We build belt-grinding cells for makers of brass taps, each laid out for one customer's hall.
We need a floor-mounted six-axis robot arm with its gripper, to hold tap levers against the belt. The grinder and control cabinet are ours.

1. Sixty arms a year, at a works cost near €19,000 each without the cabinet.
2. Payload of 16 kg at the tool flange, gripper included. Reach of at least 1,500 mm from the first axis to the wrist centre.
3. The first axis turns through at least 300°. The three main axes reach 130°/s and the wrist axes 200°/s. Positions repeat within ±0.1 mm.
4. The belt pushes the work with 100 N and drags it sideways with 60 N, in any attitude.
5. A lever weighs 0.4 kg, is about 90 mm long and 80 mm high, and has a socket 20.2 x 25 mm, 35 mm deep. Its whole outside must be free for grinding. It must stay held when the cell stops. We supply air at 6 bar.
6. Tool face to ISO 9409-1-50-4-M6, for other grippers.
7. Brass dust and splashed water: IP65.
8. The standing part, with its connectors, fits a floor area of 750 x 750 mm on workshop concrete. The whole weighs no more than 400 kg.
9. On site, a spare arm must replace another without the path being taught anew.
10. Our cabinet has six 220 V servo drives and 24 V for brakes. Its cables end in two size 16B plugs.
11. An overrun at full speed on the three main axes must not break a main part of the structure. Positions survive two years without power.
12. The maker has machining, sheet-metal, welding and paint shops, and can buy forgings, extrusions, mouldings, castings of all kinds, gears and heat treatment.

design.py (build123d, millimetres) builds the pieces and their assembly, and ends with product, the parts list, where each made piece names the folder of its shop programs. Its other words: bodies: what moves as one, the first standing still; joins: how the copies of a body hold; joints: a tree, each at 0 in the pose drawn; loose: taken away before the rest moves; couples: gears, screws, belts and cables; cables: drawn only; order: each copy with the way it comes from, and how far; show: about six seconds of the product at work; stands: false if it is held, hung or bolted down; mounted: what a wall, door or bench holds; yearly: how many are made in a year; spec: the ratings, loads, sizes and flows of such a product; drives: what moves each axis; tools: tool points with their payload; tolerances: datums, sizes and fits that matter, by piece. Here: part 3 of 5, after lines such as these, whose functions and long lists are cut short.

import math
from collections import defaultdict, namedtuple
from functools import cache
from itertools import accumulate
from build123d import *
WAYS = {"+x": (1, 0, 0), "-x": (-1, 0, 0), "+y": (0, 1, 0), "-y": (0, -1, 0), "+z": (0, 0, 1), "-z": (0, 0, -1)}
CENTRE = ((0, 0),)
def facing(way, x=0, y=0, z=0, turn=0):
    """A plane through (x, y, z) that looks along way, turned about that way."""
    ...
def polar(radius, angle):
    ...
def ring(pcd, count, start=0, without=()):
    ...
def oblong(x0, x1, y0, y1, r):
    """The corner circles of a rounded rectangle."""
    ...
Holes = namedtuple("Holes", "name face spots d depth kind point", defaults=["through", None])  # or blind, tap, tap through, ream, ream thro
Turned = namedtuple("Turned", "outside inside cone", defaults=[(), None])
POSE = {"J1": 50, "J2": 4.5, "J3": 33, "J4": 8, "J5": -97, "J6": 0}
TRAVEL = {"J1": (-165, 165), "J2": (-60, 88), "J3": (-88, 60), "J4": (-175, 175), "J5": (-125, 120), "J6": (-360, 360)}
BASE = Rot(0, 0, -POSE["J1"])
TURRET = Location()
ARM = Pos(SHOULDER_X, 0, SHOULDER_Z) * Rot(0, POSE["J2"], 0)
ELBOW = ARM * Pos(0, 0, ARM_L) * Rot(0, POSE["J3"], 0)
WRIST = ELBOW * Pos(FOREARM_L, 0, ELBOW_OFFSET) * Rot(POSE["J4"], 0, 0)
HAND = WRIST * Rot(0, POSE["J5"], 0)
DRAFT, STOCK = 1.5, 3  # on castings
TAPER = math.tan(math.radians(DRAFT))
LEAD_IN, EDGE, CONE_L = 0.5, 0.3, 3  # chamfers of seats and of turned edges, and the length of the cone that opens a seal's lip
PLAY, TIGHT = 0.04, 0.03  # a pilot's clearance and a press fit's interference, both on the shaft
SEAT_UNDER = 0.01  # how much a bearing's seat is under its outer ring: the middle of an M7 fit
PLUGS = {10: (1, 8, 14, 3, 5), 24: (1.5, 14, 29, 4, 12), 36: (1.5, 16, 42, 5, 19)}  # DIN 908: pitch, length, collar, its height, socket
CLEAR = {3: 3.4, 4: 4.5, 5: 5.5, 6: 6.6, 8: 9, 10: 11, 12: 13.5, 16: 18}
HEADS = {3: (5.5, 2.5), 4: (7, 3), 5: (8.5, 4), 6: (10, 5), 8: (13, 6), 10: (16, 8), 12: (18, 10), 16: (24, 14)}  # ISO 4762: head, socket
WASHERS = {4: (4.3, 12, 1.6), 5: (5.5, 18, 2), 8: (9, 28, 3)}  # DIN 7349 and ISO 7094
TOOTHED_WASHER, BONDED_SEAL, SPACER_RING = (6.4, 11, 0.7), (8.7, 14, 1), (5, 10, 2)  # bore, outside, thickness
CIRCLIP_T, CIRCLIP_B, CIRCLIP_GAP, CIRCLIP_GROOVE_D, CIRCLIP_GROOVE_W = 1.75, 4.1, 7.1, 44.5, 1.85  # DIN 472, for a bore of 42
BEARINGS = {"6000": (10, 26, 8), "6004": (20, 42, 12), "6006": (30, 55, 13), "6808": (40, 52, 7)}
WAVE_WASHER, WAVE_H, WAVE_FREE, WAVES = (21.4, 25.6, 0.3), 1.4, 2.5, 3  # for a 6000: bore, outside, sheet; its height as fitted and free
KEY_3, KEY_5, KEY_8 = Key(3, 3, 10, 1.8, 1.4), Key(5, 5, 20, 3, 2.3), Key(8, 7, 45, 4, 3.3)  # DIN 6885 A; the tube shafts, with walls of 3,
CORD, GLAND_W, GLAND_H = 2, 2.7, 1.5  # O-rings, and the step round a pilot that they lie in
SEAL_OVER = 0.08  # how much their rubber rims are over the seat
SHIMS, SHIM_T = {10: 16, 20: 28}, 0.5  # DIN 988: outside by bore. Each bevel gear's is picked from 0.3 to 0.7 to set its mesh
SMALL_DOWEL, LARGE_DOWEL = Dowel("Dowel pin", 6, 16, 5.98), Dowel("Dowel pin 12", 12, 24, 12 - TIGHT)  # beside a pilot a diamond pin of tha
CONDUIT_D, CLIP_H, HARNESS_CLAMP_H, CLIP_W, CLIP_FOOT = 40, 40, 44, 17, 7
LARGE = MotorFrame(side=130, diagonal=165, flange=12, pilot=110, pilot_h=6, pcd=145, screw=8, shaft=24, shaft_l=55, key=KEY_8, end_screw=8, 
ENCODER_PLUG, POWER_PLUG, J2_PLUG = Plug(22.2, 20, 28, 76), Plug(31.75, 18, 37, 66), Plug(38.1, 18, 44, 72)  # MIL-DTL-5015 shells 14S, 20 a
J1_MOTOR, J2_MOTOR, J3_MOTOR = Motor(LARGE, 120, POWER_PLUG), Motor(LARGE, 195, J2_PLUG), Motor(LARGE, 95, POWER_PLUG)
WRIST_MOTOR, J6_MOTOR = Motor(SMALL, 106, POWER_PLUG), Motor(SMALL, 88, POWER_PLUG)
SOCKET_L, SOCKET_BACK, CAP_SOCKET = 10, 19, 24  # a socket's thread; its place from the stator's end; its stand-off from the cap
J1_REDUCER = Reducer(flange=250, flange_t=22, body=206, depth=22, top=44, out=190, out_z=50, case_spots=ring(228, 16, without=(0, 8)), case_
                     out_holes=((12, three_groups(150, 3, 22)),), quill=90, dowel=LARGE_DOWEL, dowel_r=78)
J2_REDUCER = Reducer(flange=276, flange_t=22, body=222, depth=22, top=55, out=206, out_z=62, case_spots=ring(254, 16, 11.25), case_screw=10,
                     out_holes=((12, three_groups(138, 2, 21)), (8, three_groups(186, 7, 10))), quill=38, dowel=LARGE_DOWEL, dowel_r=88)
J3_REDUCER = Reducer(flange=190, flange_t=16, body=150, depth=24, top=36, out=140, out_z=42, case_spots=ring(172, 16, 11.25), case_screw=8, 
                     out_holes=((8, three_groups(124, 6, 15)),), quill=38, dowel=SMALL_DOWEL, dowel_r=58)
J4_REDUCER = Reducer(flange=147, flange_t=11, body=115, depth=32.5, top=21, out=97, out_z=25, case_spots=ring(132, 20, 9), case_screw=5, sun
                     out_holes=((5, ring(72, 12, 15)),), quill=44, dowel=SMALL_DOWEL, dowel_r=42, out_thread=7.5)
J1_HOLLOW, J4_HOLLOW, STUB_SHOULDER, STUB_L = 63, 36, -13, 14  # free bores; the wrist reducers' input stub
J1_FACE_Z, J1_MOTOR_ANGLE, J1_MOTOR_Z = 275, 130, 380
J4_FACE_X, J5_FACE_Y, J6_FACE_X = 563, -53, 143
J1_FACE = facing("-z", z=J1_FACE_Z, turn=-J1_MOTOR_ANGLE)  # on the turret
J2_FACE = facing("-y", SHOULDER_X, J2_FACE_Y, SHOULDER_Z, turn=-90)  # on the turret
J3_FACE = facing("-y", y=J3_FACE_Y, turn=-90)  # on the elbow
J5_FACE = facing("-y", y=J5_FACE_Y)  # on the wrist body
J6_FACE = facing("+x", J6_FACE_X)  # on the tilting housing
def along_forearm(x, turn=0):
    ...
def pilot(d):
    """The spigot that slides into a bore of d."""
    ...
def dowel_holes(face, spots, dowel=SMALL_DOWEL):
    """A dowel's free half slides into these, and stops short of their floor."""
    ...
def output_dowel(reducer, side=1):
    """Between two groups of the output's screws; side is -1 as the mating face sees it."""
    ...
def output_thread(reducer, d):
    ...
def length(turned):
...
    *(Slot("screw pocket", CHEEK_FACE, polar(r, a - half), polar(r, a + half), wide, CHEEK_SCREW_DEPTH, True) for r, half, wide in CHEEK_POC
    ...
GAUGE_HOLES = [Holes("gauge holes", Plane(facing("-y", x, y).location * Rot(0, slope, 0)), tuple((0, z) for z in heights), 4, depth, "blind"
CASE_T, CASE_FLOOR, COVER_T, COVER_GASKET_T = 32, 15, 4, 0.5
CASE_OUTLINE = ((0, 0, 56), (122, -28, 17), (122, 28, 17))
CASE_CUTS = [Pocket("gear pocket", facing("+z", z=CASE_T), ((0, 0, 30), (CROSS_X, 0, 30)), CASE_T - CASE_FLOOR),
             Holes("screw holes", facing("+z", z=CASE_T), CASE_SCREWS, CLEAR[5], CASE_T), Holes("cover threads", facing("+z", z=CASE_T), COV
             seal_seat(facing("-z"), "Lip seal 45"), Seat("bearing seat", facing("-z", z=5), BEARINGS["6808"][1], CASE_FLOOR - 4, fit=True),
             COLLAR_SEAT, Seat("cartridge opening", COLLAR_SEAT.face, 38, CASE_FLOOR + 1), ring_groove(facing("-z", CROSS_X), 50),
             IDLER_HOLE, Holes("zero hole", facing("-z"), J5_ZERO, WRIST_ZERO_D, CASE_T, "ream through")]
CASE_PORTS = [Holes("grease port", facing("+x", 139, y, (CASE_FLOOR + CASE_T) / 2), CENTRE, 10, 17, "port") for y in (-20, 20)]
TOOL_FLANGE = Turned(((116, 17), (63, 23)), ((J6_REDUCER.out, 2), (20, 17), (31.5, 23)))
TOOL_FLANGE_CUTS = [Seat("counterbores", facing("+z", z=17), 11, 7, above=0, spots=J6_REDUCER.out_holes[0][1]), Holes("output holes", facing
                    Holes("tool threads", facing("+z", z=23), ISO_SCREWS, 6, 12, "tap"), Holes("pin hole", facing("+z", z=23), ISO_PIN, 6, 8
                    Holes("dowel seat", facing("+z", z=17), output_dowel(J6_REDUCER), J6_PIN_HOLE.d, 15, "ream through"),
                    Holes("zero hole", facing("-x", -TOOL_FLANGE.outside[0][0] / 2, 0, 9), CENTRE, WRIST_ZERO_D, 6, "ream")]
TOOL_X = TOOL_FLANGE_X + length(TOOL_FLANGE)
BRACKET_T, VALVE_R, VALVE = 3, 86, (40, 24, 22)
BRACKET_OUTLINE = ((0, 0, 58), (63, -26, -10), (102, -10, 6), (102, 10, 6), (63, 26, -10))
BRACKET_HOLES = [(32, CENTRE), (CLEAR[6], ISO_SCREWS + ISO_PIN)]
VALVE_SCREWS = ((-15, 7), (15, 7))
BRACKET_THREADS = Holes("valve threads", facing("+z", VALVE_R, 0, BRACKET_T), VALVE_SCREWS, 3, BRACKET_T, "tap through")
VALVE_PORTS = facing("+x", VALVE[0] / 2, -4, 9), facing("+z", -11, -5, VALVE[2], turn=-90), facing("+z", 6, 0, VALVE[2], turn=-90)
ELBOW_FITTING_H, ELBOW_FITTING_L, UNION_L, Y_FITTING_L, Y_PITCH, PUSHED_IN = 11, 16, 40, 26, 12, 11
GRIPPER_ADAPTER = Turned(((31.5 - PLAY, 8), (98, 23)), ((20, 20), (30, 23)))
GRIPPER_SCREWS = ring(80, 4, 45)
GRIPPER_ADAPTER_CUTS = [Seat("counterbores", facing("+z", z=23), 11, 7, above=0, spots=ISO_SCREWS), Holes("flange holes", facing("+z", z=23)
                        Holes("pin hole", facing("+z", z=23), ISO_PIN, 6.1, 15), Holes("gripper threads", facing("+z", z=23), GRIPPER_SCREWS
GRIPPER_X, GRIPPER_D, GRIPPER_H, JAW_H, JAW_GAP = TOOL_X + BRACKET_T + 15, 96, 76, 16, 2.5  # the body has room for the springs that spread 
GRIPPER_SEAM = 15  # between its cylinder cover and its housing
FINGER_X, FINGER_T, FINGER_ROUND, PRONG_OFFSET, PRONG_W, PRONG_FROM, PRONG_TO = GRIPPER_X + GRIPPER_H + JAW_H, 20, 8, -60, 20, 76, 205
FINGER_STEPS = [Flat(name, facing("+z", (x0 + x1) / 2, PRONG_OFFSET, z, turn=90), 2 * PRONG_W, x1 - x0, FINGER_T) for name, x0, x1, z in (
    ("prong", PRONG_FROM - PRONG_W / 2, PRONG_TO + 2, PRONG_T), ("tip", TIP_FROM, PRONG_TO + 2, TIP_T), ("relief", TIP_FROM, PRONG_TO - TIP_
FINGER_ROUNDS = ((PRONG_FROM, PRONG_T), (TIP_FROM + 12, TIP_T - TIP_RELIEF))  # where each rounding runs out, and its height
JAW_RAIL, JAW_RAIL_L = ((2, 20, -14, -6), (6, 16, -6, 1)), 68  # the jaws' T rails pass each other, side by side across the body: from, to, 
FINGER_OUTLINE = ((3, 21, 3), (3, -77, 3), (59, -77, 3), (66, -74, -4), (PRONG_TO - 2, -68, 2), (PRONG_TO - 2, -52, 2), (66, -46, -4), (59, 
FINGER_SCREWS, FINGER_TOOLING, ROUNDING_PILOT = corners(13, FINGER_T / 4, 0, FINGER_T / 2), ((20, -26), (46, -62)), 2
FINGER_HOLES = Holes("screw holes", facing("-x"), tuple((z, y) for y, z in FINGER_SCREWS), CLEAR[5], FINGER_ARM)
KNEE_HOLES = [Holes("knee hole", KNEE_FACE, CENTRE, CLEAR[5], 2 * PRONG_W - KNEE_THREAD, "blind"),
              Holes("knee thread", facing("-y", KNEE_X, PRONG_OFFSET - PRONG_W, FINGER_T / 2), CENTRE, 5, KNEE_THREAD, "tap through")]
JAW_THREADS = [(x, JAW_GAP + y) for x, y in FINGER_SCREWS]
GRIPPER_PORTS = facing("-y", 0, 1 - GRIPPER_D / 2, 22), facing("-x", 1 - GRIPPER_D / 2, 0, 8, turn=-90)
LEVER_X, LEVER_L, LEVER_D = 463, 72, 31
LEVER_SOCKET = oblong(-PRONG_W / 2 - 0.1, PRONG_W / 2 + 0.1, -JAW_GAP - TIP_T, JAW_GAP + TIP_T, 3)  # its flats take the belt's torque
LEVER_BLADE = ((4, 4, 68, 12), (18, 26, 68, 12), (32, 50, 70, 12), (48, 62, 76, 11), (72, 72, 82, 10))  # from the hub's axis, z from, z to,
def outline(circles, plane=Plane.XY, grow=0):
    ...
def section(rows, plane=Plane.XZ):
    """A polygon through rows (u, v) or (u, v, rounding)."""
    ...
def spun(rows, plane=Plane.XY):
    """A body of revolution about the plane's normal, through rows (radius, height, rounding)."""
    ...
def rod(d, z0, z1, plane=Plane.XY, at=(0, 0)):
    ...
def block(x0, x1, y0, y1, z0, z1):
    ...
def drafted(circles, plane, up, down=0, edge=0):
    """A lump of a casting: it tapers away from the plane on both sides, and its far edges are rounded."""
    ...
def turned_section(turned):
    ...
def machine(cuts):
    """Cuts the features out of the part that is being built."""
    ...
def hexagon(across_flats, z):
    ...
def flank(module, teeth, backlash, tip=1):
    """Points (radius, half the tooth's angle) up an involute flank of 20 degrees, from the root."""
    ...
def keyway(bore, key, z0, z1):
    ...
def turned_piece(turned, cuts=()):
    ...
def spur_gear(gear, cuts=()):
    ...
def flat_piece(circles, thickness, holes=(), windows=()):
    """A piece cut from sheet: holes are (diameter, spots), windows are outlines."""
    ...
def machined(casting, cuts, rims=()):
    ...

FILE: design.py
@cache
def forearm_skin():
    with BuildPart() as tube:
        add(spun(FOREARM_SKIN, facing("+z", turn=180)))
        for z in FOREARM_BOSSES:
            add(spun(((0, 50), (FOREARM_BOSS_D / 2, 50), (FOREARM_BOSS_D / 2, FOREARM_BOSS_H, 2), (0, FOREARM_BOSS_H)), facing("+x", z=z)))
            fillet(tube.edges(Select.NEW), 3)
        add(drafted(oblong(-20, 20, -11, 11, 4), GAUGE_PAD.offset(-16), 16, edge=2))
    return tube.part


def make_forearm_tube():
    return machined(forearm_skin() - spun(FOREARM_ROOM), FOREARM_CUTS, FOREARM_RIMS)


def make_j4_pinion():
    return spur_gear(J4_PINION)


def make_j5_pinion():
    return spur_gear(J5_PINION)


def make_j6_pinion():
    return spur_gear(J6_PINION)


def make_j4_gear():
    return spur_gear(J4_WHEEL)


def make_j5_gear():
    return spur_gear(J5_WHEEL)


def make_j6_gear():
    return spur_gear(J6_WHEEL)


def shaft_cuts(shaft, keys):
    """A keyseat at each end; a solid shaft also has the threads for its gears' end screws."""
    return [keyseat(shaft.outside[0][0], z) for z in keys] + ([] if shaft.inside else end_threads(shaft))


def make_j4_shaft():
    return turned_piece(J4_SHAFT, shaft_cuts(J4_SHAFT, J4_SHAFT_KEYS))


def make_j5_shaft():
    return turned_piece(J5_SHAFT, BUSH_HOLES + shaft_cuts(J5_SHAFT, J5_SHAFT_KEYS))


def make_j4_track_ring():
    return turned_piece(J4_TRACK)


def make_j5_track_ring():
    return turned_piece(J5_TRACK)


def make_j6_shaft():
    return turned_piece(J6_SHAFT, shaft_cuts(J6_SHAFT, J6_SHAFT_KEYS))

def make_j4_coupling():
    with BuildPart() as hub:
        revolve(turned_section(COUPLING), Axis.Z)
        add(keyway(COUPLING.inside[0][0], KEY_3, 0, length(COUPLING)), mode=Mode.SUBTRACT)
        machine(COUPLING_CUTS)
    return hub.part


def post_outline(tip):
    """The post's foot, with its leg laid flat as far as tip."""
    (w, h), left, right = POST_PLATE, POST_X - POST_W / 2, POST_X + POST_W / 2
    first, *others = oblong(-w / 2, w / 2, -h / 2, h / 2, 4)
    return first, (right + 3, h / 2 + 3, -3), (right - 0.2, tip - 0.2, 0.2), (left + 0.2, tip - 0.2, 0.2), (left - 3, h / 2 + 3, -3), *others


def make_hose_post():
    edge, r, t = POST_BEND_Y, POST_BEND_R, POST_T
    with BuildPart() as post:
        add(flat_piece(post_outline(edge + 0.1), t))
        leg = ((0, 0), (edge + r + t, 0, r + t), (edge + r + t, POST_H), (edge + r, POST_H), (edge + r, t, r), (0, t))
        extrude(section(leg, Plane.YZ.offset(POST_X)), POST_W / 2, both=True)
        machine(POST_HOLES)
    return post.part


def make_placard():
    return flat_piece(PLACARD_OUTLINE, PLACARD_T)


# ================================================================ Wrist
def make_wrist_adapter():
    return turned_piece(WRIST_ADAPTER, WRIST_ADAPTER_CUTS)


@cache
def wrist_skin():
    near, far = STOCK - J5_FACE_Y, -BARREL_FAR - STOCK
    with BuildPart() as body:
        add(spun(((0, far), (BARREL_R - 1.4, far), (BARREL_R, 0, 60), (BARREL_R - 1.4, near), (0, near)), facing("-y")))
        add(spun(NECK_SKIN, facing("+x", turn=90)))
        fillet(body.edges(Select.NEW), 4)
    return body.part


@cache
def wrist_room():
    """The room of the bevel gears and the way of the shafts."""
    with BuildPart() as room:
        add(spun(((0, -31), (40, -31, 4), (42, 60), (0, 60)), facing("-y")))
        add(spun(NECK_ROOM, facing("+x")))
    return room.part


def make_wrist_body():
    return machined(wrist_skin() - wrist_room(), WRIST_CUTS)


def hand_section(x, y0, y1, half, corner):
    near, far = (half - abs(y) * TAPER for y in (y0, y1))
    return section(((0, half), (y0, near, corner), (y0, -near, corner), (0, -half), (y1, -far, corner), (y1, far, corner)), Plane.YZ.offset(x))


@cache
def fork_gap():
    """What the wrist body's barrel and neck sweep through, between the cheeks."""
    with BuildPart() as gap:
        add(spun(((0, CHEEK_IN), (FORK_R, CHEEK_IN, 2), (FORK_R + 3.5, 70), (0, 70)), facing("+y", turn=180)))
        extrude(section(((0, CHEEK_IN), (43, CHEEK_IN, 2), (60, 70), (0, 70)), Plane.XY), 70, both=True)  # the horns end blunt
        for angle in (TRAVEL["J5"][0], -TRAVEL["J5"][0]):
            add(Rot(0, angle, 0) * Solid.extrude(outline(((0, 0, SCALLOP_R), (-math.copysign(80, angle), 0, SCALLOP_R)), facing("-x")), (-150, 0, 0)))
    return gap.part


@cache
def hand_skin():
    with BuildPart() as hand:
        loft([hand_section(*row) for row in HAND_ROWS])
        add(spun(((0, 100), (HAND_R, 100), (HAND_R, J6_FACE_X + 2), (40, J6_FACE_X + 4), (0, J6_FACE_X + 4)), facing("+x")))
        add(drafted(oblong(60, 139, -46, 46, 14), facing("+y"), HAND_FAR + 2))  # the gear case's pad
        add(drafted(((0, 0, CHEEK_R + 0.5), (44, -48.5, 10), (44, 48.5, 10)), facing("-y", y=CHEEK_IN), CHEEK_IN - CHEEK_OUT, edge=4))
        add(fork_gap(), mode=Mode.SUBTRACT)
    return hand.part


def hand_room():
    """The room of the last bevel pair."""
    return spun(((0, -53), (19, -53, 3), (20, -10), (41, -10, 2), (42, 8), (0, 8)), J6_FACE) + rod(34, 0, 70, facing("+y", CROSS_X))


def make_tilting_housing():
    return machined(hand_skin() - hand_room(), HAND_CUTS + GAUGE_HOLES)


def make_gear_case():
    with BuildPart() as case:
        extrude(outline(CASE_OUTLINE), CASE_T, dir=(0, 0, 1))
        machine(CASE_CUTS + CASE_PORTS)
    return case.part


def make_gear_cover():
    return flat_piece(CASE_OUTLINE, COVER_T, [(CLEAR[5], CASE_SCREWS + COVER_SCREWS + J5_ZERO)])


def make_cover_gasket():
    return flat_piece(CASE_OUTLINE, COVER_GASKET_T, [(CLEAR[5], CASE_SCREWS + COVER_SCREWS + J5_ZERO)], [CASE_CUTS[0].circles])


def make_trunnion():
    return turned_piece(TRUNNION, TRUNNION_CUTS)


def make_bearing_cartridge():
    return turned_piece(CARTRIDGE)


def make_cross_shaft():
    return turned_piece(CROSS_SHAFT, shaft_cuts(CROSS_SHAFT, CROSS_SHAFT_KEYS))


def make_wrist_gear():
    return spur_gear(WRIST_GEAR)


def make_idler_gear():
    return spur_gear(IDLER_GEAR)


def make_idler_pin():
    return turned_piece(IDLER_PIN, end_threads(IDLER_PIN, "+"))


# ================================================================ Tool flange and gripper
def make_tool_flange():
    return turned_piece(TOOL_FLANGE, TOOL_FLANGE_CUTS)


def make_valve_bracket():
    plate = flat_piece(BRACKET_OUTLINE, BRACKET_T, BRACKET_HOLES)
    return machined(plate, [BRACKET_THREADS])


def make_gripper_adapter():
    return turned_piece(GRIPPER_ADAPTER, GRIPPER_ADAPTER_CUTS)


@cache
def make_near_finger():
    """A cranked finger. The two prongs make a split mandrel, which spreads in the socket of the work."""
    with BuildPart() as finger:
        add(flat_piece(FINGER_OUTLINE, FINGER_T, [(CLEAR[5], FINGER_TOOLING)]))
        machine(FINGER_STEPS)
        for side, x, z in ((side, *at) for at in FINGER_ROUNDS for side in (-1, 1)):  # the prong's outer edges are rounded, and the cutter runs out before each step
            y = PRONG_OFFSET + side * (PRONG_W / 2 + ROUNDING_PILOT)
            with BuildSketch(Plane.YZ.offset(x).shift_origin((x, y, z - FINGER_ROUND)), mode=Mode.PRIVATE) as half:
                Rectangle(ROUNDING_PILOT + FINGER_ROUND, FINGER_ROUND + 1, align=Align.MIN)
                with Locations((ROUNDING_PILOT + FINGER_ROUND, 0)):
                    Circle(FINGER_ROUND, mode=Mode.SUBTRACT)
            spindle = Axis((x, y, 0), (0, 0, -side))
            inner = half.sketch.rotate(spindle, 90 + 90 * side)
            extrude(inner, PRONG_TO, dir=(1, 0, 0), mode=Mode.SUBTRACT)
            revolve(inner, spindle, 90, mode=Mode.SUBTRACT)
        machine([FINGER_HOLES, *KNEE_HOLES])
    return finger.part


def make_far_finger():
    with BuildPart() as finger:
        mirror(make_near_finger(), about=Plane.XZ)
    return finger.part


# ================================================================ Bought parts
def cap_screw(d, long):
    head, socket = HEADS[d]
    with BuildPart() as screw:
        revolve(section(((0, -long), (0.42 * d, -long), (d / 2, 0.08 * d - long), (d / 2, 0), (head / 2, 0), (head / 2, 0.9 * d), (head / 2 - 0.1 * d, d), (0, d))), Axis.Z)
        extrude(hexagon(socket, d), -0.55 * d, mode=Mode.SUBTRACT)
    return screw.part


def make_set_screw():
    with BuildPart() as screw:
        revolve(section(((0, -8), (1.25, -8), (2, -7.25), (2, 0), (0, 0))), Axis.Z)
        extrude(hexagon(2, 0), -2.5, mode=Mode.SUBTRACT)
    return screw.part


def make_earth_nut():
    with BuildPart() as nut:
        extrude(hexagon(10, 0), 5.2)
        add(spun(((3, 0), (5, 0), (5.8, 0.6), (5.8, 4.6), (5, 5.2), (3, 5.2))), mode=Mode.INTERSECT)
    return nut.part


def make_circlip():
    """As it lies in its groove."""
    r = CIRCLIP_GROOVE_D / 2
    with BuildPart() as clip:
        with BuildSketch():
            Circle(r)
            with Locations((0, -0.2 * CIRCLIP_B)):
                Circle(r - 0.8 * CIRCLIP_B, mode=Mode.SUBTRACT)
            with Locations(*(polar(r - 3.2, a) for a in (-109, -71))):
                Circle(2.7)
                Circle(1.25, mode=Mode.SUBTRACT)
            Rectangle(CIRCLIP_GAP, 2 * r, align=(Align.CENTER, Align.MAX), mode=Mode.SUBTRACT)
        extrude(amount=CIRCLIP_T)
    return clip.part


def make_wave_washer():
    """At its fitted height."""
    bore, outside, sheet = WAVE_WASHER
    half = (WAVE_H - sheet) / 2
    rims = [Edge.make_spline([Vector(*polar(d / 2, a), half + polar(half, WAVES * a)[0]) for a in range(0, 360, 10)], periodic=True) for d in (bore, outside)]
    with BuildPart() as washer:
        extrude(Face.make_surface_from_curves(*rims), sheet, dir=(0, 0, 1))
    return washer.part


def make_shaft_bush():
    bore, outside, long = BUSH
    return turned_piece(Turned(((outside + TIGHT, long),), ((bore + PLAY, long),)))


def dowel_pin(dowel):
    return turned_piece(Turned(((dowel.d, dowel.long),)))


def diamond_pin(dowel):
    """Its head bears on two lands at +y and -y, and is relieved toward the pilot."""
    d, half = dowel.d, dowel.long / 2
    with BuildPart() as pin:
        revolve(turned_section(Turned(((d + 0.015, half), (d - 0.01, dowel.long)))), Axis.Z)  # m6 and g6
        with BuildSketch(Plane.XY.offset(half)):
            Circle(d)
            Polygon((0.42 * d, 0), (0, 0.75 * d), (-0.42 * d, 0), (0, -0.75 * d), mode=Mode.SUBTRACT)
        extrude(amount=half, mode=Mode.SUBTRACT)
    return pin.part


def make_floor_anchor():
    with BuildPart() as anchor:
        revolve(section(((0, -ANCHOR_L), (ANCHOR_D / 2, -ANCHOR_L), (ANCHOR_D / 2, 0), (ANCHOR_HEAD / 2, 0), (ANCHOR_HEAD / 2, 2.5), (0, 4))), Axis.Z)
        extrude(hexagon(17, 0), 11)
    return anchor.part


def screw_plug(d):
    _, long, collar, high, socket = PLUGS[d]
    with BuildPart() as plug:
        revolve(section(((0, -long), (d / 2, -long), (d / 2, 0), (collar / 2, 0), (collar / 2, high, 0.6), (0, high))), Axis.Z)
        extrude(hexagon(socket, high), -0.6 * socket - 1, mode=Mode.SUBTRACT)
    return plug.part


def tube(bore, outside, high):
    with BuildPart() as piece:
        with BuildSketch():
            Circle(outside / 2)
            Circle(bore / 2, mode=Mode.SUBTRACT)
        extrude(amount=high)
    return piece.part


def parallel_key(key):
    with BuildPart() as piece:
        with BuildSketch():
            SlotOverall(key.length, key.width)
        extrude(amount=key.height)
    return piece.part


def o_ring(bore):
    with BuildPart() as piece:
        Torus((bore + CORD) / 2, CORD / 2)
    return piece.part


def lip_seal(shaft, seat, wide):
    """Its open side, which faces the grease, looks to +z."""
    shares = ((0.2, 0), (1, 0), (1, 1), (0.8, 1), (0.8, 0.25), (0.35, 0.25), (0.3, 0.9), (0, 0.75), (0, 0.6))
    with BuildPart() as seal:
        revolve(section([((shaft + u * (seat + SEAL_OVER - shaft)) / 2, v * wide) for u, v in shares]), Axis.Z)
    return seal.part


def inner_ring(size):
    bore, outside, wide = BEARINGS[size]
    return tube(bore, bore + 0.32 * (outside - bore), wide)


def outer_ring(size):
    """With the balls and the seals, which lie below its faces."""
    bore, outside, wide = BEARINGS[size]
    inside, land = (bore + 0.32 * (outside - bore)) / 2 + 0.03, (outside - 0.25 * (outside - bore)) / 2
    with BuildPart() as piece:
        revolve(section(((inside, 0.3), (land, 0.3), (land, 0), (outside / 2, 0), (outside / 2, wide), (land, wide), (land, wide - 0.3), (inside, wide - 0.3))), Axis.Z)
    return piece.part


def motor_section(frame, z, fluted=True):
    with BuildSketch(Plane.XY.offset(z)) as sketch:
        Rectangle(frame.side, frame.side)
        Circle(frame.diagonal / 2, mode=Mode.INTERSECT)
        if fluted:  # the key's way to the flange screws
            with Locations(*ring(frame.pcd + 3 * frame.screw, 4, 45)):
                RectangleRounded(4.25 * frame.screw, 4.25 * frame.screw, frame.screw, mode=Mode.SUBTRACT)
    return sketch.sketch


def power_socket(motor):
    return facing("+x", motor.frame.socket, 0, SOCKET_BACK - motor.stator)


def encoder_socket(frame, z=0):
    return facing("+x", frame.cap / 2 + CAP_SOCKET, 0, z - ENCODER_PLUG.d / 2 - 1)


def motor_stator(motor):
    """Flange, housing and winding. The mounting face is z = 0, the shaft points to +z, the sockets to +x."""
    frame, half = motor.frame, motor.plug.d / 2
    with BuildPart() as stator:
        extrude(motor_section(frame, 0, fluted=False), -frame.flange)
        with Locations(*ring(frame.pcd, 4, 45)):
            Hole(CLEAR[frame.screw] / 2)
        extrude(motor_section(frame, -frame.flange), frame.flange - motor.stator)
        add(rod(frame.pilot - PLAY / 2, 0, frame.pilot_h))
        extrude(outline(oblong(-half, half, -half, half, 4), power_socket(motor)), frame.socket - frame.side / 2, dir=(-1, 0, 0))
        add(rod(motor.plug.thread, 0, SOCKET_L, power_socket(motor)))
        add([rod(frame.rotor + 1, 14 - motor.stator, -frame.flange - 8), rod(frame.shaft + 6.1, -motor.stator, frame.pilot_h)], mode=Mode.SUBTRACT)
    return stator.part


def motor_key_z(frame):
    """The key runs up to the shaft's shoulder, so that it bears from the mouth of the hub."""
    return frame.shaft_l - 2.5 - frame.key.length / 2


def motor_rotor(motor):
    frame = motor.frame
    with BuildPart() as rotor:
        add(rod(frame.shaft + 6, -motor.stator - frame.brake - 8, frame.pilot_h + 1))
        add(rod(frame.rotor, 14.5 - motor.stator, -frame.flange - 8.5))
        add(rod(frame.shaft - PLAY / 2, 0, frame.shaft_l))
        add(rod(frame.end_screw, frame.shaft_l - 17, frame.shaft_l), mode=Mode.SUBTRACT)
        machine([keyseat(frame.shaft, motor_key_z(frame), frame.key)])
    return rotor.part


def motor_brake(frame):
    with BuildPart() as brake:
        extrude(motor_section(frame, 0), -frame.brake)
        chamfer(brake.edges().filter_by(Plane.XY), 1)
        Hole(frame.shaft / 2 + 3.05)
        for spot in ring(0.78 * frame.pcd, 4, 45):  # the heads of its tie screws
            add(rod(frame.screw, -frame.brake - 3, -frame.brake, at=spot))
            extrude(Pos(*spot) * hexagon(frame.screw / 2, -frame.brake - 3), 2, mode=Mode.SUBTRACT)
    return brake.part


def motor_encoder(frame):
    with BuildPart() as cap:
        revolve(section(((0, -frame.cap_l), (frame.cap / 2, -frame.cap_l, 5), (frame.cap / 2, 0), (frame.shaft / 2 + 3.5, 0), (frame.shaft / 2 + 3.5, -9), (0, -9))), Axis.Z)
        extrude(outline(oblong(-12, 13, -13, 13, 3), encoder_socket(frame)), CAP_SOCKET + 8, dir=(-1, 0, 0))
        add(rod(ENCODER_PLUG.thread, 0, SOCKET_L, encoder_socket(frame)))
    return cap.part


def round_plug(size):
    """Coupling nut, shell and cable clamp."""
    thread, r, long = size.thread, size.d / 2, size.long
    with BuildPart() as plug:
        revolve(section(((0, SOCKET_L + 1), (thread / 2, SOCKET_L + 1), (thread / 2, 0), (r, 0), (r, 14, 1), (r - 3, 14), (r - 3, 18), (r - 1, 18), (r - 1, 0.55 * long, 2), (0.6 * r, 0.68 * long),
                         (0.6 * r, 0.76 * long), (0.8 * r, 0.76 * long), (0.8 * r, 0.9 * long), (0.5 * r, 0.9 * long), (0.42 * r, long), (0, long))), Axis.Z)
    return plug.part


def reducer_case(reducer):
    """The flange seats on z = 0 with the pilot below it; the output looks to +z."""
    with BuildPart() as case:
        add(rod(pilot(reducer.body), -reducer.depth, reducer.top))
        add(rod(reducer.flange, 0, reducer.flange_t))
        chamfer([e for e in case.edges().filter_by(GeomType.CIRCLE) if e.radius > reducer.body / 2 or e.arc_center.Z < 0], 0.8)
        with Locations(*((*spot, reducer.flange_t) for spot in reducer.case_spots)):
            Hole(CLEAR[reducer.case_screw] / 2)
            if reducer.sunk:
                Hole(reducer.case_screw, reducer.sunk)
        add(rod(pilot(reducer.out) + 0.1, carrier_from(reducer) - 0.1, reducer.top), mode=Mode.SUBTRACT)
        Hole(reducer.quill / 2 + 0.05)
        if reducer in (J2_REDUCER, J3_REDUCER):
            flange = facing("+z", z=reducer.flange_t, turn=-90)
            machine([Holes("jacking holes", flange, ring(2 * math.hypot(*reducer.case_spots[0]), 2, 22.5), reducer.case_screw, reducer.flange_t)])
    return case.part


def carrier_from(reducer):
    """A cycloidal reducer's carrier fills its case; a strain wave reducer's output ring lies above the flange's seat."""
    return 8 - reducer.depth if reducer.case_screw > 5 else 2


def reducer_output(reducer, hollow=False):
    with BuildPart() as output:
        add(rod(pilot(reducer.out), carrier_from(reducer), reducer.out_z))
        chamfer(output.edges().filter_by(GeomType.CIRCLE), EDGE)
        for d, spots in reducer.out_holes:
            add([rod(d, reducer.out_z - output_thread(reducer, d), reducer.out_z, at=spot) for spot in spots], mode=Mode.SUBTRACT)
        add(rod(reducer.quill + 4.6, -reducer.depth, reducer.out_z - 6), mode=Mode.SUBTRACT)
        machine([dowel_holes(facing("+z", z=reducer.out_z), output_dowel(reducer), reducer.dowel)])
        if hollow:
            Hole(hollow / 2)
        if reducer is J1_REDUCER:  # its grease outlet lies over the way in the base
            add(rod(DRAIN_D, -reducer.depth, reducer.out_z, at=tuple(J1_OUT_FACE.to_local_coords(Vector(DRAIN_X, 0)))[:2]), mode=Mode.SUBTRACT)
    return output.part


def quill_from(reducer, end):
    """A reducer's input, whose gear or cam lies shut in between case and output."""
    return [rod(reducer.quill, end, carrier_from(reducer)), rod(reducer.quill + 4, carrier_from(reducer), reducer.out_z - 6.1)]


def make_j1_reducer_input():
    """The hollow input gear, which carries the centre gear on a spigot."""
    seat = J1_FACE_Z - CENTRE_GEAR_Z
    with BuildPart() as quill:
        add(quill_from(J1_REDUCER, seat))
        add(rod(CENTRE_GEAR.bore - PLAY, seat - 8, seat))
        add([rod(5, seat, seat + 14, at=spot) for spot in CENTRE_GEAR_HOLES.spots], mode=Mode.SUBTRACT)
        Hole(J1_HOLLOW / 2)
    return quill.part


def keyed_input(reducer, motor_gap):
    """The input gear of a cycloidal reducer, bored for the motor's shaft and key."""
    end = LARGE.pilot_h + 2 - motor_gap
    with BuildPart() as quill:
        add(quill_from(reducer, end))
        add([rod(LARGE.shaft, end, end + LARGE.shaft_l - 6), keyway(LARGE.shaft, LARGE.key, end, end + LARGE.shaft_l - 6)], mode=Mode.SUBTRACT)
    return quill.part


def make_j4_reducer_input():
    end = COUPLING_X + COUPLING.inside[0][1] - J4_FACE_X
    with BuildPart() as quill:
        add(quill_from(J4_REDUCER, end))
        add(rod(COUPLING.inside[1][0] - PLAY, end, -J4_REDUCER.depth - 0.2))
        add([rod(4, end, end + 4.5, at=spot) for spot in COUPLING_CUTS[0].spots], mode=Mode.SUBTRACT)
        Hole(J4_HOLLOW / 2)
    return quill.part


def stub_input(reducer):
    with BuildPart() as shaft:
        add(quill_from(reducer, STUB_SHOULDER))
        add(rod(SMALL_BEVEL.bore - PLAY / 2, STUB_SHOULDER - STUB_L, 0))
        add(rod(4, STUB_SHOULDER - STUB_L, STUB_SHOULDER - STUB_L + 10), mode=Mode.SUBTRACT)
        machine([keyseat(SMALL_BEVEL.bore, STUB_SHOULDER - STUB_L / 2)])
    return shaft.part


def mitre_gear(bevel, bearing=None):
    """The apex is the origin, the gear lies below it, and a tooth and the keyway point to +x."""
    m, cone = bevel.module, bevel.module * bevel.teeth / math.sqrt(2)
    toe = 1 - bevel.width / cone
    on_back_cone = lambda height, share=1: (share * (cone + height) / math.sqrt(2), share * (height - cone) / math.sqrt(2))
    heel, inner = on_back_cone(-1.8 * m), on_back_cone(-1.8 * m, toe)
    side = [polar(r, 180 / (bevel.teeth * math.sqrt(2)) - a) for r, a in flank(m, bevel.teeth * math.sqrt(2), BEVEL_BACKLASH, tip=1.25)]
    sections = []
    for share in (1.03, toe - 0.12):
        left, right = ([Vector(on_back_cone(u - cone, share)[0], hand * v * share, on_back_cone(u - cone, share)[1]) for u, v in side] for hand in (1, -1))
        sections.append(Wire([Edge.make_spline(left), Edge.make_line(left[-1], right[-1]), Edge.make_spline(right[::-1]), Edge.make_line(right[0], left[0])]))
    gap = Solid.make_loft(sections, ruled=True)
    back = SHIM_T - bevel.back
    nose = [(bevel.hub / 2, back + 1), (bevel.bore / 2 + 3, back + 1), (bevel.bore / 2 + 3, back)] if bearing else [(bevel.hub / 2, back)]
    with BuildPart() as gear:
        revolve(section(((bevel.bore / 2, -bevel.front), (inner[0] - 1.5, -bevel.front), inner, on_back_cone(m, toe), on_back_cone(m), heel, (bevel.hub / 2, heel[1] - 1), *nose, (bevel.bore / 2, back))), Axis.Z)
        add([Rot(0, 0, 360 * (k + 0.5) / bevel.teeth) * gap for k in range(bevel.teeth)], mode=Mode.SUBTRACT)
        add(keyway(bevel.bore, KEY_3, -bevel.back, 0), mode=Mode.SUBTRACT)
        if bearing:  # it carries the inner shaft's bearing, and a set screw holds it
            add([rod(bearing[1] - SEAT_UNDER, -bevel.front - bearing[2], 0), rod(4, 0, bevel.hub, facing("+y", z=-BEVEL_SET_SCREW))], mode=Mode.SUBTRACT)
    return gear.part


def holder(bore, outside, high):
    """A hinged strap on a foot with one screw; what it holds runs along y."""
    with BuildPart() as clip:
        extrude(outline(((0, high, outside / 2), (-12, 2, 2), (12, 2, 2)), Plane.XZ), CLIP_W / 2, both=True)
        add([rod(bore, -CLIP_W, CLIP_W, facing("+y", z=high)), rod(CLEAR[8], 0, CLIP_FOOT), rod(13.5, CLIP_FOOT, 2 * high)], mode=Mode.SUBTRACT)
    return clip.part


def make_conduit_clip():
    return holder(CONDUIT_D, CONDUIT_D + 10, CLIP_H)


def make_harness_clamp():
    return holder(CABLE_PORT, CABLE_PORT + 7, HARNESS_CLAMP_H)


def make_inlet():
    """A bulkhead housing with its insert and the four pegs that the plug's levers lock on."""
    (w, h, t), (hole_w, hole_h) = INLET_FLANGE, INLET_CUTOUT
    with BuildPart() as inlet:
        add(flat_piece(oblong(-w / 2, w / 2, -h / 2, h / 2, 4), t, [(CLEAR[4], INLET_SCREWS)]))
        extrude(outline(oblong(-hole_w / 2, hole_w / 2, -h / 2, h / 2, 4)), INLET_H, dir=(0, 0, 1))
        insert = oblong(3 - hole_w / 2, hole_w / 2 - 3, 1 - hole_h / 2, hole_h / 2 - 1, 3)
        extrude(outline(insert), INSERT_L, dir=(0, 0, -1))
        extrude(outline(insert, Plane.XY.offset(INLET_H)), 12, dir=(0, 0, -1), mode=Mode.SUBTRACT)
        add([rod(7, -h / 2 - 4, h / 2 + 4, facing("+y", x, 0, INLET_H / 2)) for x in (-20, 20)])
    return inlet.part


def make_standoff():
    with BuildPart() as standoff:
        extrude(hexagon(5.5, 0), STANDOFF_L)
        add(rod(3, -LID_T, 0))
        add(rod(3, STANDOFF_L - 7, STANDOFF_L), mode=Mode.SUBTRACT)
    return standoff.part


def make_earth_lug():
    return flat_piece(((0, 0, 6), (18, 0, 3)), 1, [(6.4, CENTRE)])


def make_gripper_body():
    with BuildPart() as body:
        revolve(section(((0, -2.5), (15 - PLAY / 2, -2.5), (15 - PLAY / 2, 0), (GRIPPER_D / 2, 0), (GRIPPER_D / 2, GRIPPER_H, 3), (0, GRIPPER_H))), Axis.Z)
        add(Pos(0, 0, GRIPPER_SEAM) * tube(GRIPPER_D - 1, GRIPPER_D + 1, 0.6), mode=Mode.SUBTRACT)
        with Locations(*((*spot, GRIPPER_H) for spot in GRIPPER_SCREWS)):
            CounterBoreHole(CLEAR[5] / 2, 5, GRIPPER_H - 30)
        add([Rot(0, 0, turn) * block(x0 - 0.05, x1 + 0.05, -GRIPPER_D, GRIPPER_D, GRIPPER_H + z0 - 0.05, GRIPPER_H + z1 + 0.05) for x0, x1, z0, z1 in JAW_RAIL for turn in (0, 180)], mode=Mode.SUBTRACT)
        for port in GRIPPER_PORTS:
            add([rod(5, -6, 0, port), rod(12, 0, 5, port)], mode=Mode.SUBTRACT)
    return body.part


def make_gripper_jaw():
    with BuildPart() as jaw:
        add([*(block(x0, x1, -JAW_RAIL_L / 2, JAW_RAIL_L / 2, z0, z1) for x0, x1, z0, z1 in JAW_RAIL), block(-20, 20, JAW_GAP, 30, 0.1, JAW_H)])
        add(block(-20, 0, JAW_GAP, 30, 0, 1.5), mode=Mode.SUBTRACT)  # clears the other jaw's rail
        add([rod(5, JAW_H - 11, JAW_H, at=spot) for spot in JAW_THREADS], mode=Mode.SUBTRACT)
    return jaw.part


def make_solenoid_valve():
    w, h, t = VALVE
    with BuildPart() as valve:
        add(flat_piece(oblong(-w / 2, w / 2, -h / 2, h / 2, 3), t, [(CLEAR[3], VALVE_SCREWS)]))
        add([rod(5, -6, 0, port) for port in VALVE_PORTS], mode=Mode.SUBTRACT)
    return valve.part


def make_push_in_elbow():
    """The thread points to -z, the tube leaves along +x."""
    with BuildPart() as elbow:
        revolve(section(((0, -4), (2.5, -4), (2.5, 0), (5, 0), (5, ELBOW_FITTING_H + 6, 3), (0, ELBOW_FITTING_H + 6))), Axis.Z)
        add(rod(9.5, 0, ELBOW_FITTING_L, facing("+x", z=ELBOW_FITTING_H)))
        add([rod(6, 0, ELBOW_FITTING_L, facing("+x", z=ELBOW_FITTING_H)), rod(2.5, -4, ELBOW_FITTING_H)], mode=Mode.SUBTRACT)
    return elbow.part


def make_hose_union():
    return turned_piece(Turned(((12, 3), (16, 16), (13, UNION_L - 16), (16, UNION_L - 3), (12, UNION_L)), ((8, PUSHED_IN), (5, UNION_L - PUSHED_IN), (8, UNION_L))))


def twin_fitting(inlets, outlets, passages):
    """Sockets are (tube, x); the air runs along z."""
    with BuildPart() as fitting:
        extrude(outline([(x, 0, 6.5) for _, x in outlets]), Y_FITTING_L, dir=(0, 0, 1))
        add([rod(d, z, z + PUSHED_IN, at=(x, 0)) for sockets, z in ((inlets, 0), (outlets, Y_FITTING_L - PUSHED_IN)) for d, x in sockets], mode=Mode.SUBTRACT)
        add(passages, mode=Mode.SUBTRACT)
    return fitting.part


def make_y_fitting():
    x = Y_PITCH / 2
    return twin_fitting([(8, 0)], [(6, -x), (6, x)], block(-x - 2, x + 2, -2, 2, PUSHED_IN, Y_FITTING_L - PUSHED_IN))


def make_twin_union():
    x = Y_PITCH / 2
    return twin_fitting([(6, -x), (6, x)], [(8, -x), (6, x)], [rod(4, 0, Y_FITTING_L, at=(side * x, 0)) for side in (-1, 1)])


def make_tap_lever():
    """The work: a brass lever with a socket in its hub."""
    with BuildPart() as lever:
        revolve(section(((0, 0), (LEVER_D / 2, 0), (LEVER_D / 2, LEVER_L, 4), (0, LEVER_L))), Axis.Z)
        loft([outline(oblong(z0, z1, -half, half, 3), facing("-x", -out)) for out, z0, z1, half in LEVER_BLADE])
        extrude(outline(LEVER_SOCKET), FINGER_X + PRONG_TO - LEVER_X, dir=(0, 0, 1), mode=Mode.SUBTRACT)
    return lever.part


# ================================================================ Where each copy sits, in the order of assembly
PLACES, BODIES, JOINS = defaultdict(list), defaultdict(list, base=[]), []
UP, DOWN, FLIP = (0, 0, 1), (0, 0, -1), Rot(180, 0, 0)


def on(link, face, z=0, turn=0):
    return link * face.location * Pos(0, 0, z) * Rot(0, 0, turn)

def point(place, x=0, y=0, z=0):
    return [round(v, 3) for v in (place * Pos(x, y, z)).position]


def heading(place, way=UP):
    return [round(v, 6) for v in (place * Pos(*way)).position - place.position]


def put(piece, body, *places, way=UP, travel=60, path=None, **joins):
    """Enters copies of a piece on a body, and gives their step; way is in the piece's own frame."""
    names = [f"{piece}-{len(PLACES[piece]) + k + 1}" for k in range(len(places))]
    PLACES[piece] += places
    BODIES[body] += names
    JOINS.extend([name, mate, how] for name in names for how, mate in joins.items())
    return {"put": names, "path": path} if path else {"put": names, "from": heading(places[0], way), "travel": travel}


def together(*steps):
    return {**steps[0], "put": [name for step in steps for name in step["put"]]}


def group(name, steps, way=UP, travel=60, path=None):
    return [{"group": name, "steps": [{"put": steps[0]["put"]}, *steps[1:]]}, {"put": [f"@{name}"], **({"path": path} if path else {"from": way, "travel": travel})}]


def screws(piece, body, place, spots=CENTRE, **how):
    return put(piece, body, *(place * Pos(*spot) for spot in spots), travel=int(piece.rpartition("x")[2]) + 4, **how)


def in_fours(piece, body, place, spots):
    """A ring of screws round a neck, which are brought in four at a time."""
    return [screws(piece, body, place, spots[k:k + 4]) for k in range(0, len(spots), 4)]


def bearing(size, place, inner_body, outer_body, pressed_on=None, **how):
    """An inner ring that isn't pressed on is a push fit, clamped between a shoulder and a hub or washer."""
    return together(put(f"Bearing {size} outer ring", outer_body, place, **how), put(f"Bearing {size} inner ring", inner_body, place, **({"press": pressed_on} if pressed_on else {})))


def seal(bore, body, place):
    return put(f"O-ring {bore}", body, place * Pos(0, 0, -GLAND_H / 2), travel=10)


def dowels(body, place, spots, pressed_in, dowel=SMALL_DOWEL):
    return put(dowel.piece, body, *(place * Pos(*spot, -dowel.long / 2) for spot in spots), travel=dowel.long, press=pressed_in)


def clocking_pin(piece, body, seat):
    """The diamond pin in a piece that is in its place."""
    (x, y), = seat.spots
    place = on(PLACES[piece][0], seat.face) * Pos(x, y, -seat.depth) * Rot(0, 0, math.degrees(math.atan2(y, x)))
    return put(f"Diamond pin {seat.d:.0f}", body, place, travel=2 * seat.depth, press=f"{piece}-1")


def shim(bevel, body, apex, **how):
    return put(f"Shim {bevel.bore}", body, apex * Pos(0, 0, -bevel.back), **how)


def earth_point(body, place):
    """The toothed washer bites into a face that is masked from the paint."""
    washer = TOOTHED_WASHER[2]
    return [put("Toothed washer", body, place), put("Earth lug", body, place * Pos(0, 0, washer)), screws("Cap screw M6x16", body, place * Pos(0, 0, washer + 1))]


def key(size, body, shaft, d, z, **how):
    return put(f"Key {size.width}", body, on(shaft, keyseat(d, z, size).face, -size.in_shaft), travel=size.height + 2, **how)


def end_screw(d, long, body, place, **how):
    return [put(f"Washer M{d}", body, place, travel=4, **how), screws(f"Cap screw M{d}x{long}", body, place * Pos(0, 0, WASHERS[d][2]), **how)]


def mesh(teeth, turned_by, toward, other_teeth):
    """How far a spur gear that lies toward that angle from its mate is turned, for a gap to meet the mate's tooth."""
    return toward + 180 + 180 / other_teeth - (turned_by - toward) * teeth / other_teeth


MOTORS = {"J1": (J1_MOTOR, "J1", "turret", on(TURRET, J1_MOTOR_FACE) * FLIP), "J2": (J2_MOTOR, "J2", "turret", on(TURRET, J2_MOTOR_FACE) * FLIP),
          "J3": (J3_MOTOR, "J3", "elbow", on(ELBOW, J3_MOTOR_FACE) * FLIP), "J4": (WRIST_MOTOR, "Wrist", "elbow", on(ELBOW, J4_MOTOR_FACE) * FLIP),
          "J5": (WRIST_MOTOR, "Wrist", "elbow", on(ELBOW, J5_MOTOR_FACE) * FLIP), "J6": (J6_MOTOR, "J6", "elbow", on(ELBOW, J6_MOTOR_FACE) * FLIP)}


def sockets(axis):
    motor, _, _, place = MOTORS[axis]
    return on(place, power_socket(motor)), on(place, encoder_socket(motor.frame, -motor.stator - motor.frame.brake))


def fit_motor(axis, pinion=None, screw_length=0, turn=0):
    """The steps that put a motor, with its key and pinion, on its O-ring and screw it down."""
    motor, name, body, place = MOTORS[axis]
    frame, rotor, shaft = motor.frame, f"{axis} rotor", place * Rot(0, 0, turn)
    steps = [together(put(f"{name} motor stator", body, place), put(f"{name} motor rotor", rotor, shaft), put(f"{name} motor brake", body, place * Pos(0, 0, -motor.stator)),
                      put(f"{name} motor encoder", body, place * Pos(0, 0, -motor.stator - frame.brake))), key(frame.key, rotor, shaft, frame.shaft, motor_key_z(frame))]
    if pinion:
        shoulder = shaft * Pos(0, 0, frame.pilot_h + 1)
        steps += [put(f"{axis} pinion", rotor, shoulder), *end_screw(frame.end_screw, screw_length, rotor, shoulder * Pos(0, 0, length(pinion.blank)))]
    return [seal(frame.pilot, body, place * FLIP), *group(f"{axis} motor", steps, heading(place, DOWN), 110),
            screws("Cap screw M8x25" if frame is LARGE else "Cap screw M6x20", body, place * FLIP * Pos(0, 0, frame.flange), ring(frame.pcd, 4, 45))]


def reducer(name, place, case_body, output_body, input_body, output_turn, input_turn=0, travel=70):
    return together(put(f"{name} reducer case", case_body, place, travel=travel), put(f"{name} reducer output", output_body, place * Rot(0, 0, output_turn)),
                    put(f"{name} reducer input", input_body, place * Rot(0, 0, input_turn)))


def wrist_reducer(axis, name, unit, place, case_body, output_body, output_turn, gear, bevel, turn):
    """A wrist reducer gets its bevel gear on the bench, and is screwed into its seat."""
    stub, body = place * Rot(0, 0, turn), f"{axis} input"
    apex = stub * Pos(0, 0, STUB_SHOULDER - bevel.back) * FLIP
    bench = [reducer(name, place, case_body, output_body, body, output_turn, turn), shim(bevel, body, apex),
             key(KEY_3, body, stub, bevel.bore, STUB_SHOULDER - STUB_L / 2), put(gear, body, apex), *end_screw(4, 10, body, apex * Pos(0, 0, -bevel.front))]
    return [seal(unit.body, case_body, place), *group(f"{axis} reducer", bench, heading(place), 50),
            screws("Cap screw M4x20", case_body, place * Pos(0, 0, unit.flange_t - unit.sunk), unit.case_spots)]


def cartridge(number, piece, place, carrier, turn, clocked=0, **how):
    """A cross shaft with its bevel gear, in two bearings; place is the bevel's apex and looks along the shaft."""
    body, turned = f"cross shaft {number}", place * Rot(0, 0, turn)
    start, outer = turned * Pos(0, 0, CROSS_SHAFT_Y), place * Pos(0, 0, WRIST_GEAR_Y - BEARINGS["6000"][2])
    return group(f"cartridge {number}", [
        put(piece, carrier, place * Pos(0, 0, CARTRIDGE_Y) * Rot(0, 0, clocked), **how),
        bearing("6000", place * Pos(0, 0, CARTRIDGE_Y), body, carrier, press=f"{piece}-1", way=DOWN), put("Cross shaft", body, start),
        put("Wave washer", carrier, outer * Pos(0, 0, -WAVE_H)), bearing("6000", outer, body, carrier), shim(SMALL_BEVEL, body, turned * FLIP),
        key(KEY_3, body, start, 10, CROSS_SHAFT_KEYS[0]), key(KEY_3, body, start, 10, CROSS_SHAFT_KEYS[1]),
        put("J6 bevel gear", body, turned * FLIP), *end_screw(4, 10, body, turned * FLIP * Pos(0, 0, -SMALL_BEVEL.front))], heading(place), 60)


def case_screws(unit, body, seat, long):
    """A reducer's ring of screws."""
    return screws(f"Painted screw M{unit.case_screw}x{long}", body, seat * Pos(0, 0, unit.flange_t), unit.case_spots)


def stop_pads():
    """Each is bonded to its seat and screwed down."""
    return [step for pad, seat in PAD_SEATS for step in (put(pad.piece, "lower arm", on(ARM, seat), travel=20, glue="Lower arm-1"), screws("Cap screw M6x20", "lower arm", on(ARM, seat, PAD_GRIP), pad.screws))]


def gasket(name, place, spots):
    """Foam, drawn as thick as it is cut, with a spacer ring in each screw's hole."""
    return [put(name, "base", place * Pos(0, 0, (GASKET_GAP - GASKET_T) / 2)), put("Spacer ring", "base", *(place * Pos(*spot) for spot in spots))]


def clips(body, *places, way=UP):
    return [step for place in places for step in (put("Conduit clip", body, place, way=way), screws("Cap screw M8x16", body, place * Pos(0, 0, CLIP_FOOT)))]


def harness_clamp(number, body, place, insert, way):
    """It closes on a slit grommet, and so grips every cable."""
    return [put("Harness clamp", body, place, way=way), screws("Cap screw M8x16", body, place * Pos(0, 0, CLIP_FOOT)),
            put("Cable grommet", body, insert * Pos(0, 0, -GROMMET_T / 2), way=DOWN, travel=20, clamp=f"Harness clamp-{number}")]


def forearm(x):
    return on(ELBOW, along_forearm(x))


def rolled(x):
    """A place on the forearm's axis, turned with J4."""
    return on(ELBOW, along_forearm(x), turn=POSE["J4"])


def out_of_wrist(forward, up=0):
    """The way from the end of a shaft out through the J5 reducer's seat."""
    return [heading(WRIST, move) for move in ((0, 0, up), (forward, 0, 0), (0, -95, 0)) if any(move)]


J1_SEAT, J2_SEAT, J3_SEAT, J4_SEAT, J5_SEAT, J6_SEAT = on(TURRET, J1_FACE), on(TURRET, J2_FACE), on(ELBOW, J3_FACE), forearm(J4_FACE_X), on(WRIST, J5_FACE), on(HAND, J6_FACE)
WRIST_AXIS, TOOL = on(WRIST, facing("+x")), on(HAND, facing("+x"), turn=POSE["J6"])
FAR_SIDE, PANEL, STOP_BLOCK = on(HAND, facing("+y")), on(BASE, PANEL_FACE), BASE * Pos(STOP_BLOCK_X, 0, STOP_PAD_Z)
LID = PANEL * Pos(*BOARD_AT, PANEL_T + GASKET_GAP)
BOARD = LID * Pos(0, 0, -STANDOFF_L) * FLIP
POST, VALVE_AT, GRIPPER = on(ELBOW, POST_FACE), TOOL * Pos(VALVE_R, 0, TOOL_X + BRACKET_T), TOOL * Pos(0, 0, GRIPPER_X)
FINGERS = HAND * Rot(POSE["J6"], 0, 0) * Pos(FINGER_X, 0, 0)
HOSE_UNION, HOSE_COUPLER, Y_FITTING, TWIN_UNION = (ELBOW * Pos(*at) * Rot(0, lean, 180) for at, lean in (((29, 20, 471), 142), ((90, 75, 466), 104), ((113, 20, 405), 117), ((184, 20, 372), 111)))
BOX_GROMMET, BOX_BOND = on(BASE, BOX_FACE, BOX_FLOOR + 2 - GROMMET_T), on(BASE, BOX_FACE, BOX_FLOOR) * Pos(*BOX_EARTH) * Rot(0, 0, 180)
TOP_GROMMET = Pos(0, 0, TOP_GROMMET_Z) * Rot(0, 0, TOP_GROMMET_TURN) * FLIP
CROSS_1_TURN = 180 / SMALL_BEVEL.teeth - POSE["J5"]
IDLER_TURN = mesh(WRIST_GEAR.teeth, CROSS_1_TURN, 0, IDLER_GEAR.teeth)
CROSS_2_TURN = mesh(IDLER_GEAR.teeth, IDLER_TURN, 0, WRIST_GEAR.teeth)

PEDESTAL = [
    put("Turret", "turret", TURRET),
    put("Lip seal", "turret", Pos(0, 0, 334.5) * FLIP, travel=150, press="Turret-1"),
    seal(J1_REDUCER.body, "turret", J1_SEAT),
    *group("J1 reducer", [reducer("J1", J1_SEAT, "turret", "base", "J1 input", J1_MOTOR_ANGLE + POSE["J1"] + 60),
                          put("Centre gear", "J1 input", Pos(0, 0, CENTRE_GEAR_Z) * Rot(0, 0, J1_MOTOR_ANGLE)),
                          screws("Cap screw M5x25", "J1 input", Pos(0, 0, CENTRE_GEAR_Z + CENTRE_GEAR.z1) * Rot(0, 0, J1_MOTOR_ANGLE), CENTRE_GEAR_HOLES.spots)], DOWN, 140),
    case_screws(J1_REDUCER, "turret", J1_SEAT, 40),
    put("Stop pin", "turret", Pos(STOP_R, 0, STOP_BOSS_Z - STOP_PIN.outside[1][1]), way=DOWN),
    *group("base", [put("Base", "base", BASE), clocking_pin("Base", "base", J1_PIN_HOLE), seal(DECK_RING, "base", Pos(0, 0, J1_OUT_FACE.origin.Z)), put("Stop block", "base", STOP_BLOCK),
                    screws("Painted screw M12x30", "base", STOP_BLOCK * Pos(0, 0, STOP_BLOCK_FOOT), STOP_BLOCK_BOLTS),
                    *(put("J1 stop pad", "base", on(STOP_BLOCK, facing(way, z=STOP_BLOCK_H - J1_PAD[1] / 2), STOP_BLOCK_T / 2), travel=16, glue="Stop block-1") for way in ("+y", "-y")),
                    put("Drain plug", "base", on(BASE, facing("+x", RECESS_X, 0, DRAIN_Z)))], DOWN, 60),
    screws("Painted screw M12x40", "base", on(BASE, J1_OUT_FACE, J1_DECK), J1_REDUCER.out_holes[0][1]),
    seal(60, "base", on(BASE, J1_OUT_FACE, J1_DECK)),
    put("Cable sleeve", "base", on(BASE, J1_OUT_FACE, J1_DECK + SLEEVE_HOLES.depth) * FLIP, way=DOWN, travel=150),
    screws("Cap screw M5x16", "base", on(BASE, J1_OUT_FACE, J1_DECK + SLEEVE_HOLES.depth), SLEEVE_HOLES.spots),
    put("Sleeve liner", "base", on(BASE, J1_OUT_FACE, J1_DECK + SLEEVE_HOLES.depth + SLEEVE_LINER.outside[0][1]) * FLIP, way=DOWN, travel=150, press="Cable sleeve-1"),
    put("Connector box", "base", on(BASE, BOX_FACE)), put("Bonded seal", "base", *(on(BASE, BOX_FACE, BOX_FLOOR) * Pos(*spot) for spot in BOX_BOLTS), travel=90),
    screws("Cap screw M8x20", "base", on(BASE, BOX_FACE, BOX_FLOOR + BONDED_SEAL[2]), BOX_BOLTS),
    *earth_point("base", BOX_BOND),
    # The harness is laid in and clamped while the base is still open below
    put("Cable grommet", "base", BOX_GROMMET, travel=90, press="Connector box-1"), put("Cable grommet", "turret", TOP_GROMMET, way=DOWN, press="Turret-1"),
    *harness_clamp(1, "base", on(BASE, BASE_CLAMP_FACE), on(BASE, BOX_FACE, BOX_X - BASE_CLAMP_FACE.origin.X), UP),
    *harness_clamp(2, "turret", on(TURRET, TURRET_CLAMP_FACE), Pos(0, 0, TURRET_CLAMP_FACE.origin.Z - TOP_GROMMET_Z) * TOP_GROMMET, WAYS["-y"]),
    *clips("turret", on(TURRET, TURRET_CLIP_FACE), way=WAYS["-y"])]

CONNECTOR_PANEL = [
    put("Connector panel", "base", PANEL),
    put("Power socket", "base", PANEL * Pos(INLET_X[0], 0, PANEL_T)), put("Signal socket", "base", PANEL * Pos(INLET_X[1], 0, PANEL_T)),
    screws("Cap screw M4x8", "base", PANEL * Pos(0, 0, PANEL_T + INLET_FLANGE[2]), PANEL_THREADS[0].spots),
    *earth_point("base", PANEL * Pos(*EARTH_AT) * FLIP), put("Earth nut", "base", PANEL * Pos(*EARTH_AT, PANEL_T))]

BATTERY_LID = [
    put("Battery lid", "base", LID), put("Standoff", "base", *(BOARD * Pos(*spot, -STANDOFF_L) for spot in BOARD_HOLES)),
    put("Battery board", "base", BOARD), screws("Cap screw M3x6", "base", BOARD * Pos(0, 0, BOARD_T), BOARD_HOLES)]

LOWER_HALF = [
    {"put": put("Plate pad", "base", *(BASE * Rot(0, 0, turn) * side for turn in (0, 180) for side in (Location(), Pos(0, 0, PAD_T) * FLIP)), weld="Floor plate-1")["put"]},
    put("Floor plate", "base", BASE * Pos(0, 0, PAD_T)),
    put("Floor anchor", "base", *(BASE * Pos(*spot, PLATE_T) for spot in ANCHORS)),
    dowels("base", BASE * Pos(0, 0, PLATE_T), FOOT_DOWELS, "Floor plate-1", LARGE_DOWEL),
    *group("pedestal", PEDESTAL, UP, 60),
    *(screws("Cap screw M16x50", "base", BASE * Pos(0, 0, FOOT_TOP), FOOT_BOLTS[foot::4]) for foot in range(4)),
    put("Rating plate", "base", on(on(BASE, BOX_FACE), RATING_FACE), travel=10, glue="Connector box-1"),
    *gasket("Panel gasket", on(BASE, BOX_FACE, BOX_D), PANEL_SCREWS),
    *group("connector panel", CONNECTOR_PANEL, heading(PANEL), 60), screws("Cap screw M5x16", "base", PANEL * Pos(0, 0, PANEL_T), PANEL_SCREWS),
    *gasket("Lid gasket", LID * Pos(0, 0, -GASKET_GAP), LID_SCREWS),
    *group("battery lid", BATTERY_LID, heading(LID), 60), screws("Cap screw M4x12", "base", LID * Pos(0, 0, LID_T), LID_SCREWS),
    *fit_motor("J1", J1_PINION, 40, 180 - mesh(CENTRE_GEAR.teeth, J1_MOTOR_ANGLE, J1_MOTOR_ANGLE, J1_PINION.teeth)),
    put("Grease plug", "turret", on(TURRET, J1_FILLER), travel=20),
    seal(J2_REDUCER.body, "turret", J2_SEAT), reducer("J2", J2_SEAT, "turret", "lower arm", "J2 rotor", -POSE["J2"], -90),
    case_screws(J2_REDUCER, "turret", J2_SEAT, 40),
    *fit_motor("J2"), put("Grease plug", "turret", *(on(TURRET, face) for face in J2_PORTS), travel=20),
    *group("arm with pads", [put("Lower arm", "lower arm", ARM), *(clocking_pin("Lower arm", "lower arm", seat) for seat in (J2_PIN_HOLE, J3_PIN_HOLE)), *stop_pads()], WAYS["-y"], 100),
    *(screws(piece, "lower arm", on(ARM, J2_OUT_FACE, J2_FLOOR), spots) for piece, (_, spots) in zip(("Painted screw M12x40", "Painted screw M8x30"), J2_REDUCER.out_holes)),
    *group("elbow", [put("Elbow housing", "elbow", ELBOW), clocking_pin("Elbow housing", "elbow", FOREARM_PIN_HOLE), seal(J3_REDUCER.body, "elbow", J3_SEAT),
                     reducer("J3", J3_SEAT, "elbow", "lower arm", "J3 rotor", POSE["J3"], 90), case_screws(J3_REDUCER, "elbow", J3_SEAT, 30),
                     *(put("Grease plug", "elbow", on(ELBOW, face), travel=20) for face in J3_PORTS + GEARBOX_PORTS)], WAYS["+y"], 60),
    screws("Painted screw M8x30", "lower arm", on(ARM, J3_OUT_FACE, J3_FLOOR), J3_REDUCER.out_holes[0][1]),
    *fit_motor("J3", turn=J3_MOTOR_TURN),
    *earth_point("lower arm", on(ARM, ARM_EARTH)),
    *clips("lower arm", *(on(ARM, face) for face in CLIP_FACES)), *clips("elbow", on(ELBOW, ELBOW_CLIP_FACE))]
